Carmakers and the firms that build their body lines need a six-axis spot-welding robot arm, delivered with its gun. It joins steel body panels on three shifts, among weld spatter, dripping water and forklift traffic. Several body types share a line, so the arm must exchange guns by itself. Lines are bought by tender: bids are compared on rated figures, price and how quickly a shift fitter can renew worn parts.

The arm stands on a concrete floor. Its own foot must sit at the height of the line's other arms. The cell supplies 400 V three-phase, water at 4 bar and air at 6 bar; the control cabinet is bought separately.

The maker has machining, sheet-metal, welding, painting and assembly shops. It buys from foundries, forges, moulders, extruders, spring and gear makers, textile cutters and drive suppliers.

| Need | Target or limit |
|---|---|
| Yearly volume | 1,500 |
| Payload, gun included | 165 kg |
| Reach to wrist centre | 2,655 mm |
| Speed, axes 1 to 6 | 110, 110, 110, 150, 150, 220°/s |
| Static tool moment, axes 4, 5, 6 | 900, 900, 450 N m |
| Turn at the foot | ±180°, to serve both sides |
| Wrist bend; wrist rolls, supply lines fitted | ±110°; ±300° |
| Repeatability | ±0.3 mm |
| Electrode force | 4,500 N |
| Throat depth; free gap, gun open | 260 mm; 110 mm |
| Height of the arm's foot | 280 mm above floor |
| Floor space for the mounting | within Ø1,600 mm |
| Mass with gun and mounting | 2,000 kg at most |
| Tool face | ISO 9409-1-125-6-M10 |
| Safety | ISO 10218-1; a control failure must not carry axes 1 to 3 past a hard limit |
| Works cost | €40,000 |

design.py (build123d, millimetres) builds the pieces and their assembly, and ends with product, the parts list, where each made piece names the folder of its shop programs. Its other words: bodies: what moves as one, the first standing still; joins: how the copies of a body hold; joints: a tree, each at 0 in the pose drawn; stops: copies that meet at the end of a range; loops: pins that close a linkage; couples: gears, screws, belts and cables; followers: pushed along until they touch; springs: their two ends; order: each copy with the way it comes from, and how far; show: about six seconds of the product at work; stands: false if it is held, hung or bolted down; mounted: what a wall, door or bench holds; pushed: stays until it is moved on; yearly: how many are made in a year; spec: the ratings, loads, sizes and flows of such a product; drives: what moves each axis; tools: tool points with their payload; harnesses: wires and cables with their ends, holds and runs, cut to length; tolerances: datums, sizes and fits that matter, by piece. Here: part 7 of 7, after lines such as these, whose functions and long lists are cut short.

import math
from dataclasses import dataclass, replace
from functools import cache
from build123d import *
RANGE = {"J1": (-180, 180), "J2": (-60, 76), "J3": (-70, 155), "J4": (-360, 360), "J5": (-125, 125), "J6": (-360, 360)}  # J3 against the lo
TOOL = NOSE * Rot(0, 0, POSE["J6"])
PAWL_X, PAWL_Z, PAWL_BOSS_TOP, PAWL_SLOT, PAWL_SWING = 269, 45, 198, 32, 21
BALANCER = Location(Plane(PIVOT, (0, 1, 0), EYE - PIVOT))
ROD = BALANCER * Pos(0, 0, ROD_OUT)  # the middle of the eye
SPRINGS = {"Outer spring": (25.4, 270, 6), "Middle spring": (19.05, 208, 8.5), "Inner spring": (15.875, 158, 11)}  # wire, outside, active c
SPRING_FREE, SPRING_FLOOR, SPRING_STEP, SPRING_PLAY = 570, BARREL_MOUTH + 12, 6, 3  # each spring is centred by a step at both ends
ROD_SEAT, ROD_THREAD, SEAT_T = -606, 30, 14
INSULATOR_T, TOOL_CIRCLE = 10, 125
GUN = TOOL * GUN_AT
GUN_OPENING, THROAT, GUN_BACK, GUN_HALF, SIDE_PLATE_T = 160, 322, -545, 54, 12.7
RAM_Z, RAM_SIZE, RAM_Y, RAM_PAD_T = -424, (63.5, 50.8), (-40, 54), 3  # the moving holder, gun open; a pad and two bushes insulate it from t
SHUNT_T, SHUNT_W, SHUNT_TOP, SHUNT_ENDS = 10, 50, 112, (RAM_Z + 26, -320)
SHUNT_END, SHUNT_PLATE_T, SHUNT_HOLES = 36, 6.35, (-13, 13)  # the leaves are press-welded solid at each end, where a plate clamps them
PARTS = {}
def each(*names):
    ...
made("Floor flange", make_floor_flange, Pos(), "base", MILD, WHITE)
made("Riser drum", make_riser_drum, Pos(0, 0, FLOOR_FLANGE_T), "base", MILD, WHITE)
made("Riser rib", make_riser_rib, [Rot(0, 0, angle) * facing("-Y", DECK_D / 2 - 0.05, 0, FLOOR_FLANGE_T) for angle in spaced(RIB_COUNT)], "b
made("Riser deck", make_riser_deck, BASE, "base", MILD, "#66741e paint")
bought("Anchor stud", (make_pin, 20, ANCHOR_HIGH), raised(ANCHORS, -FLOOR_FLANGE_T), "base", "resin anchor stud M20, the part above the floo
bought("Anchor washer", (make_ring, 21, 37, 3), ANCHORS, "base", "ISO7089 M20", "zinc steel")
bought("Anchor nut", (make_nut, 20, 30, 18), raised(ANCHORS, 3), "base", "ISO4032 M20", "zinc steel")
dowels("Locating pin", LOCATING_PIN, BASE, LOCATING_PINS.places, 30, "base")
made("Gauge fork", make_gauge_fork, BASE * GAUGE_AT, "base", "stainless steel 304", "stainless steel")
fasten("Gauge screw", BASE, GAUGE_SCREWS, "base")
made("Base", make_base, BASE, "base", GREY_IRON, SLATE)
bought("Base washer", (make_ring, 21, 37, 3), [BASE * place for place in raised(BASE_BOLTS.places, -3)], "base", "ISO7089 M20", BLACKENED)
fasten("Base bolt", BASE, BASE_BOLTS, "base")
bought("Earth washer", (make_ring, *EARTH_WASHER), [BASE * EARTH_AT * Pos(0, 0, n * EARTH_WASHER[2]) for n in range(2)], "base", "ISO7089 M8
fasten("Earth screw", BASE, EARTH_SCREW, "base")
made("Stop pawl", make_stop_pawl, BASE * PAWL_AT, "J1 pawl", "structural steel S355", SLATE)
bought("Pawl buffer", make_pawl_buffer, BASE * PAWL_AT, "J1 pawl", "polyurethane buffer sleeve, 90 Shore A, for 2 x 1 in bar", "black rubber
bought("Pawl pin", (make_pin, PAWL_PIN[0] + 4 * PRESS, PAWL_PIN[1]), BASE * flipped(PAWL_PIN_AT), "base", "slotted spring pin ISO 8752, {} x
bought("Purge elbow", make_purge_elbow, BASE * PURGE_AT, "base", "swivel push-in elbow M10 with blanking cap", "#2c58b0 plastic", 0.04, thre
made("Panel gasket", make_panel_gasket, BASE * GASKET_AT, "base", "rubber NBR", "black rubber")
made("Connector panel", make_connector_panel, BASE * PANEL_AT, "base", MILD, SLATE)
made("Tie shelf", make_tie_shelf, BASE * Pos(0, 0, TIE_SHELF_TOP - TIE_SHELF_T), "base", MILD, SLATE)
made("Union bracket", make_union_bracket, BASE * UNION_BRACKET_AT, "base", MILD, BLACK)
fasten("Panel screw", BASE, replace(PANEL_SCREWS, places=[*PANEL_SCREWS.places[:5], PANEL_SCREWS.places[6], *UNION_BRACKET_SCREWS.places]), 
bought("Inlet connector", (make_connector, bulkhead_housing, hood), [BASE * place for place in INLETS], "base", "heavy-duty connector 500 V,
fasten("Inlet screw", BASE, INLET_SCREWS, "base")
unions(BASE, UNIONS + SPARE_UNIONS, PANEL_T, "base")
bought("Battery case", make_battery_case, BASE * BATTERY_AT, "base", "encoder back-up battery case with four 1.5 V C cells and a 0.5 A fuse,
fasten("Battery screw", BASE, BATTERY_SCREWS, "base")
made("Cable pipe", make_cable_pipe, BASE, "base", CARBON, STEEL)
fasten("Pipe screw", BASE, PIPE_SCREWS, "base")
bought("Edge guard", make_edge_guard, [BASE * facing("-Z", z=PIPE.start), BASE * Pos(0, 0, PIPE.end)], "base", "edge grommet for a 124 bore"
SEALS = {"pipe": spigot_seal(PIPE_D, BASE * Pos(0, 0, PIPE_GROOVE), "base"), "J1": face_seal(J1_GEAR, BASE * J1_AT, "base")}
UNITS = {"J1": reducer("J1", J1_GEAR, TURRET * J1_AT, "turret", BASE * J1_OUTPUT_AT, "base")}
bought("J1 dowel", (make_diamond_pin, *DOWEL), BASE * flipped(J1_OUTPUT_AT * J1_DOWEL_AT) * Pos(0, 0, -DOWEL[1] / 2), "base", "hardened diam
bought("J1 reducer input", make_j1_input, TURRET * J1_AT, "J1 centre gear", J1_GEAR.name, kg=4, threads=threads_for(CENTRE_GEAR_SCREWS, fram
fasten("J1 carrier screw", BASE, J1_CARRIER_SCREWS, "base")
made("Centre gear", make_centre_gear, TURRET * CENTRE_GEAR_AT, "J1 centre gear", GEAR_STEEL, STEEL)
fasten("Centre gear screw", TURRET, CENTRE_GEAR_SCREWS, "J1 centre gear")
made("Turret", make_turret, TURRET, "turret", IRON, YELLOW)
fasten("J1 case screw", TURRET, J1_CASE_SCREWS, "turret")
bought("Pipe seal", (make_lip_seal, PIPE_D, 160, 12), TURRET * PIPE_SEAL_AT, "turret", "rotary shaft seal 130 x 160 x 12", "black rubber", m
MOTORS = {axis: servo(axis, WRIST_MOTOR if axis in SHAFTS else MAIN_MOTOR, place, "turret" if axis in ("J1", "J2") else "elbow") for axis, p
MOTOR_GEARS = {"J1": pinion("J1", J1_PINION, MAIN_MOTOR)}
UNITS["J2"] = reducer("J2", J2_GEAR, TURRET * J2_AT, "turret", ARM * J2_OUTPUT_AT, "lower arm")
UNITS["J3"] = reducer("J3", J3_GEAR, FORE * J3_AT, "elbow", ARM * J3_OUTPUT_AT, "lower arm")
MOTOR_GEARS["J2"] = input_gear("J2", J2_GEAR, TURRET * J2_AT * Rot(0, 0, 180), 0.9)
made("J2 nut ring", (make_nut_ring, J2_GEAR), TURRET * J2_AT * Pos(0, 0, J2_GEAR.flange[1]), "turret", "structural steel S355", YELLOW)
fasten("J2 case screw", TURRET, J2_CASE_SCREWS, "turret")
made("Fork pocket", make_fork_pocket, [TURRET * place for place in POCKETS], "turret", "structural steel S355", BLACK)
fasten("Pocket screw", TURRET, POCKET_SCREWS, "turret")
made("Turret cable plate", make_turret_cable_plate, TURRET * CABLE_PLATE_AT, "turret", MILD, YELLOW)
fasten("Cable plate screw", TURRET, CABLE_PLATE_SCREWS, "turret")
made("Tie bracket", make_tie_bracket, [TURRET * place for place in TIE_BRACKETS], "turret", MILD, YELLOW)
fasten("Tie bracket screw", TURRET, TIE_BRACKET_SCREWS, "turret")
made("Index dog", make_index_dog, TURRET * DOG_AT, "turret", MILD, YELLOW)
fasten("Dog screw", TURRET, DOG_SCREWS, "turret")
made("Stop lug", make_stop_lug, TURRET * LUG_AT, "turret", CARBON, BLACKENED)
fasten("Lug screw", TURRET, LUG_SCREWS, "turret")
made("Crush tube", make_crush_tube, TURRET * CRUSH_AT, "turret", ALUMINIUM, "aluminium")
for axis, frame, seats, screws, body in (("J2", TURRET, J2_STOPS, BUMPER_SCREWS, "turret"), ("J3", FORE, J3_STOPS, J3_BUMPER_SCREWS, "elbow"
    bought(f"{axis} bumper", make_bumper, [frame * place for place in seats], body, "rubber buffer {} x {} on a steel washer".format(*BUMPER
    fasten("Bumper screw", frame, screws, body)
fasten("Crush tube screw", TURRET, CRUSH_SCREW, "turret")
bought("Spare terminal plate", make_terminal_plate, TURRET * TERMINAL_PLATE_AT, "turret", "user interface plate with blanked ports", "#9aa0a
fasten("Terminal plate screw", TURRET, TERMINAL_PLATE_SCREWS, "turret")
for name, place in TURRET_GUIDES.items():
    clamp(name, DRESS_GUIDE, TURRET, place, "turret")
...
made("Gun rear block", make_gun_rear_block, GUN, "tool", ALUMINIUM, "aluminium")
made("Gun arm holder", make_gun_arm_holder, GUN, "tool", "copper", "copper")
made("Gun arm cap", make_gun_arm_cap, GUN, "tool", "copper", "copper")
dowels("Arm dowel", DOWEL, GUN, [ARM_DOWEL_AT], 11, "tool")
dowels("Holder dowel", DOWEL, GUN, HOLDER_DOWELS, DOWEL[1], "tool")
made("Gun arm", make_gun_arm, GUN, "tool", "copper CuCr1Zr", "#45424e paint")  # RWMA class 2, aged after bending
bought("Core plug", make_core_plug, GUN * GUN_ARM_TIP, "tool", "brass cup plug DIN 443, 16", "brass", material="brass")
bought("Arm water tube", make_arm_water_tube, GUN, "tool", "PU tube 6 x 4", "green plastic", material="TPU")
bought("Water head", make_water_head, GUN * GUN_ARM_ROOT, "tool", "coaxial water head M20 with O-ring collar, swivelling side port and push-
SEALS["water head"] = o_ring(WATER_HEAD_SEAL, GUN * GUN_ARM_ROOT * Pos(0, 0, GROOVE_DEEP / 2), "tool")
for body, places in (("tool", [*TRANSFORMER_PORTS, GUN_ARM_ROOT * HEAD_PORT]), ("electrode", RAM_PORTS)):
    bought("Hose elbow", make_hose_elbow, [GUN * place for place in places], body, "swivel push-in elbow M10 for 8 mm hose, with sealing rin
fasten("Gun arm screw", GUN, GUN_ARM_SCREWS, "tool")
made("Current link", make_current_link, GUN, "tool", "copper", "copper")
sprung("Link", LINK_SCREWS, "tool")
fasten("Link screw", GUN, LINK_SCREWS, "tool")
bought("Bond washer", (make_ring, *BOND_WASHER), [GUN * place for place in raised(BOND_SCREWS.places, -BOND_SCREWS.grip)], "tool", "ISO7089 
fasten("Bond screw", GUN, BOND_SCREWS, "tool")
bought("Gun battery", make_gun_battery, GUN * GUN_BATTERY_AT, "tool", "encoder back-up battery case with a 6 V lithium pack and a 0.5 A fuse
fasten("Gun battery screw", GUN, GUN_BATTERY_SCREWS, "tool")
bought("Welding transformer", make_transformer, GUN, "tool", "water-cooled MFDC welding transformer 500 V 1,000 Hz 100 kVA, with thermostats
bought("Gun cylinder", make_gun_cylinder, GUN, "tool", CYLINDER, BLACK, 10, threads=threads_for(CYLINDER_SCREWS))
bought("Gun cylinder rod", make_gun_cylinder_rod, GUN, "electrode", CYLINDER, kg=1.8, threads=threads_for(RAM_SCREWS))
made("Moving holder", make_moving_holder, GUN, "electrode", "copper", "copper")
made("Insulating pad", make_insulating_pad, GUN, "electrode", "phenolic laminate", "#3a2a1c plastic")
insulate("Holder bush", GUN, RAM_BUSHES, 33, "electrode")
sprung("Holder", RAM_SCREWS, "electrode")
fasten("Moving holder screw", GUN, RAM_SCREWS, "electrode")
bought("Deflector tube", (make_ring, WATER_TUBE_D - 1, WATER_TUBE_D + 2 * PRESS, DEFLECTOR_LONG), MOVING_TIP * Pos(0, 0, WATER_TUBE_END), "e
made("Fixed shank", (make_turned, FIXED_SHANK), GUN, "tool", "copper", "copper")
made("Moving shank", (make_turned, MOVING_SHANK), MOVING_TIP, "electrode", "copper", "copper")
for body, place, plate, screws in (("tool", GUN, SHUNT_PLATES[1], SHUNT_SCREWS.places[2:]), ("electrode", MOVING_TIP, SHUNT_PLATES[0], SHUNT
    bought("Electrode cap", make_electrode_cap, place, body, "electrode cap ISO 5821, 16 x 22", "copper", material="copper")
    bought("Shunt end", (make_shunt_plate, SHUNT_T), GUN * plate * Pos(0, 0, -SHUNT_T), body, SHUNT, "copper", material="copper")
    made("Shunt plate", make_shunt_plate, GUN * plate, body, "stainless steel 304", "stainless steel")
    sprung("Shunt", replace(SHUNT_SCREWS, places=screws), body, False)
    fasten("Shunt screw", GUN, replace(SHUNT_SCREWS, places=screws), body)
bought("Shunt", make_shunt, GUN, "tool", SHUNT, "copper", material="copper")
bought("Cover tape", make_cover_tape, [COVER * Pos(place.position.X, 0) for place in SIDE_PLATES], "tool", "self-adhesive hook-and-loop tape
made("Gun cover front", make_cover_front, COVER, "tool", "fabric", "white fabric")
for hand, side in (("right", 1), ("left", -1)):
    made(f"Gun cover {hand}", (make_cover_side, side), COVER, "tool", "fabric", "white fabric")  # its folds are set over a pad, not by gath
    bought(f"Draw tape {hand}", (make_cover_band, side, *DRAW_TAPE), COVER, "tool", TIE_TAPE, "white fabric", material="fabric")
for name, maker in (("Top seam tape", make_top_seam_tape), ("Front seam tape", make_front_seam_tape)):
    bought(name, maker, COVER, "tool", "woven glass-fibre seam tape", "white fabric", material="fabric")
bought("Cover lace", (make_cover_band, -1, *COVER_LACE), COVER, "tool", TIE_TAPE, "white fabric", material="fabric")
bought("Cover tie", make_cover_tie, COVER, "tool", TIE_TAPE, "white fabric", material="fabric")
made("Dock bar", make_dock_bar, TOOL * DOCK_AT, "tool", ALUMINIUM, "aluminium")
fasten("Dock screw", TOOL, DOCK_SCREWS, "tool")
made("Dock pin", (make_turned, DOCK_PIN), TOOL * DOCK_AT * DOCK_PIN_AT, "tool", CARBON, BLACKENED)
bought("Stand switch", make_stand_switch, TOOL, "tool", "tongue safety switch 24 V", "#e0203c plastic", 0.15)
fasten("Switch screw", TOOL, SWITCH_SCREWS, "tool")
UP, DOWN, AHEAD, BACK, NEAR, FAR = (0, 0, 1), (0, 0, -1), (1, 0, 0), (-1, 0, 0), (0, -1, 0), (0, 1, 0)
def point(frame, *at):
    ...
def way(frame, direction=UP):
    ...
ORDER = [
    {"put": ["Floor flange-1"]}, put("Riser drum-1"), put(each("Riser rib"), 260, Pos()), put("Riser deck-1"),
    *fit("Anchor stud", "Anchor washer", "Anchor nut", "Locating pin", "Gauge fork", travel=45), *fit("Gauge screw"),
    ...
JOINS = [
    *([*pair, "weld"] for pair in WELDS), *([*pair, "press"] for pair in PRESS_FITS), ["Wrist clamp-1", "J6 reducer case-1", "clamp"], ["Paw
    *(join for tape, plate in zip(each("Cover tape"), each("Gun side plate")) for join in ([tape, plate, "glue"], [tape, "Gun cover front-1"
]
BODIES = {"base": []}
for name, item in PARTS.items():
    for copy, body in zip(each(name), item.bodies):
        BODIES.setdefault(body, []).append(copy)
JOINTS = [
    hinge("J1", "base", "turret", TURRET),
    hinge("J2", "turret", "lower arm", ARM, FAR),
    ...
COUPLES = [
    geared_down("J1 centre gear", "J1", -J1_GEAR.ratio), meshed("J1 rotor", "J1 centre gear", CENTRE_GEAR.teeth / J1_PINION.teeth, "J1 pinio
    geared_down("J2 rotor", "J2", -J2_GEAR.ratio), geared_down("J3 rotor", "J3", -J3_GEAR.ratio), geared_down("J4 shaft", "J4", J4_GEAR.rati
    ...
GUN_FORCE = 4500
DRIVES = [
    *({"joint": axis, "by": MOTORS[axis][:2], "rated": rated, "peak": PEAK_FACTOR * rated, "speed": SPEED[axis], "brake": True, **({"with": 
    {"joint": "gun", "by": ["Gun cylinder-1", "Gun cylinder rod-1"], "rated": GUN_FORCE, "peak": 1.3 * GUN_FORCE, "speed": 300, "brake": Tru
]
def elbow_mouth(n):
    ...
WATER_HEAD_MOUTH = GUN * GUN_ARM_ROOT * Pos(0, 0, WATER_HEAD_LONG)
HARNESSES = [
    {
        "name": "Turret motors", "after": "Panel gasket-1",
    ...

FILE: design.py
product = {
    "name": "Six-axis spot-welding robot, 165 kg, with riser, dress pack and servo C-gun",
    "yearly": 1500,
    "pieces": {name: item.entry for name, item in PARTS.items()},
    "bodies": BODIES,
    "joins": JOINS,
    "joints": JOINTS,
    "stops": [
        {"joint": "gun", "at": GUN_OPENING, "between": ["Electrode cap-2", "Electrode cap-1"]}, {"joint": "gun", "at": 0, "between": ["Gun cylinder rod-1", "Gun cylinder-1"]},
        *({"joint": "J1 pawl", "at": side * PAWL_SWING, "between": ["Stop pawl-1", "Base-1"]} for side in (-1, 1)),
    ],
    "followers": [{"joint": "J1 pawl", "between": ["Pawl buffer-1", "Stop lug-1"], "pushed": True}],
    "loops": [{"between": ["balancer rod", "lower arm"], "at": point(ROD), "axis": way(ROD, AHEAD)}],
    "couples": COUPLES,
    "drives": DRIVES,
    "tools": [{"on": "Tool flange-1", "at": point(TOOL), "payload_kg": 165}],
    "springs": [{"copy": f"{name}-1", "from": ["balancer", point(BALANCER, 0, 0, SPRING_FLOOR + n * SPRING_STEP)], "to": ["balancer rod", point(ROD, 0, 0, ROD_SEAT + n * SPRING_STEP)]} for n, name in enumerate(SPRINGS)]
    + [{"copy": "Shunt-1", "from": ["tool", point(GUN, 0, SHUNT_TOP, SHUNT_ENDS[1] - SHUNT_END / 2)], "to": ["electrode", point(GUN, 0, RAM_Y[1], SHUNT_ENDS[0] - SHUNT_END / 2)]}],
    "tolerances": {"together": [["Gun side plate", "Gun arm holder"], ["Tilt housing", "Wrist cover"], ["Tilt housing", "Tilt cheek"]]},  # their dowel holes are finish-reamed through both pieces
    "harnesses": HARNESSES,
    "order": ORDER,
    "show": [
        {"move": {"J1": 25, "J2": 60, "J3": 55, "J4": 20, "J5": 15, "J6": -25}, "seconds": 1.6},
        {"move": {"gun": GUN_OPENING}, "seconds": 0.6},
        {"move": {"gun": 100}, "seconds": 0.3},
        {"move": {"J1": -20, "J2": 72, "J3": 85, "J4": -25, "J5": 30, "J6": 20}, "seconds": 1.2},
        {"move": {"gun": GUN_OPENING}, "seconds": 0.3},
        {"move": {"gun": 0}, "seconds": 0.6},
        {"move": {axis: 0 for axis in RANGE}, "seconds": 1.6},
    ],
    "stands": False,
    "mounted": ["Floor flange-1", *each("Anchor stud")],
    "spec": {
        "grams": 1000 * (1170 + 465 + 115 + 35),
        "mates": [["Tool flange-1", f"PCD {TOOL_CIRCLE}"]],
        "loads": [{"on": "Electrode cap-1", "newtons": GUN_FORCE, "way": way(GUN), "at": point(GUN)}],
        "flows": [{"of": "water", "bar": 4, "in": point(feed, 0, 0, -2), "out": point(back, 0, 0, -2)} for feed, back in ((WATER_HEAD_MOUTH, elbow_mouth(5)), (elbow_mouth(6), elbow_mouth(7)))],
    },
}
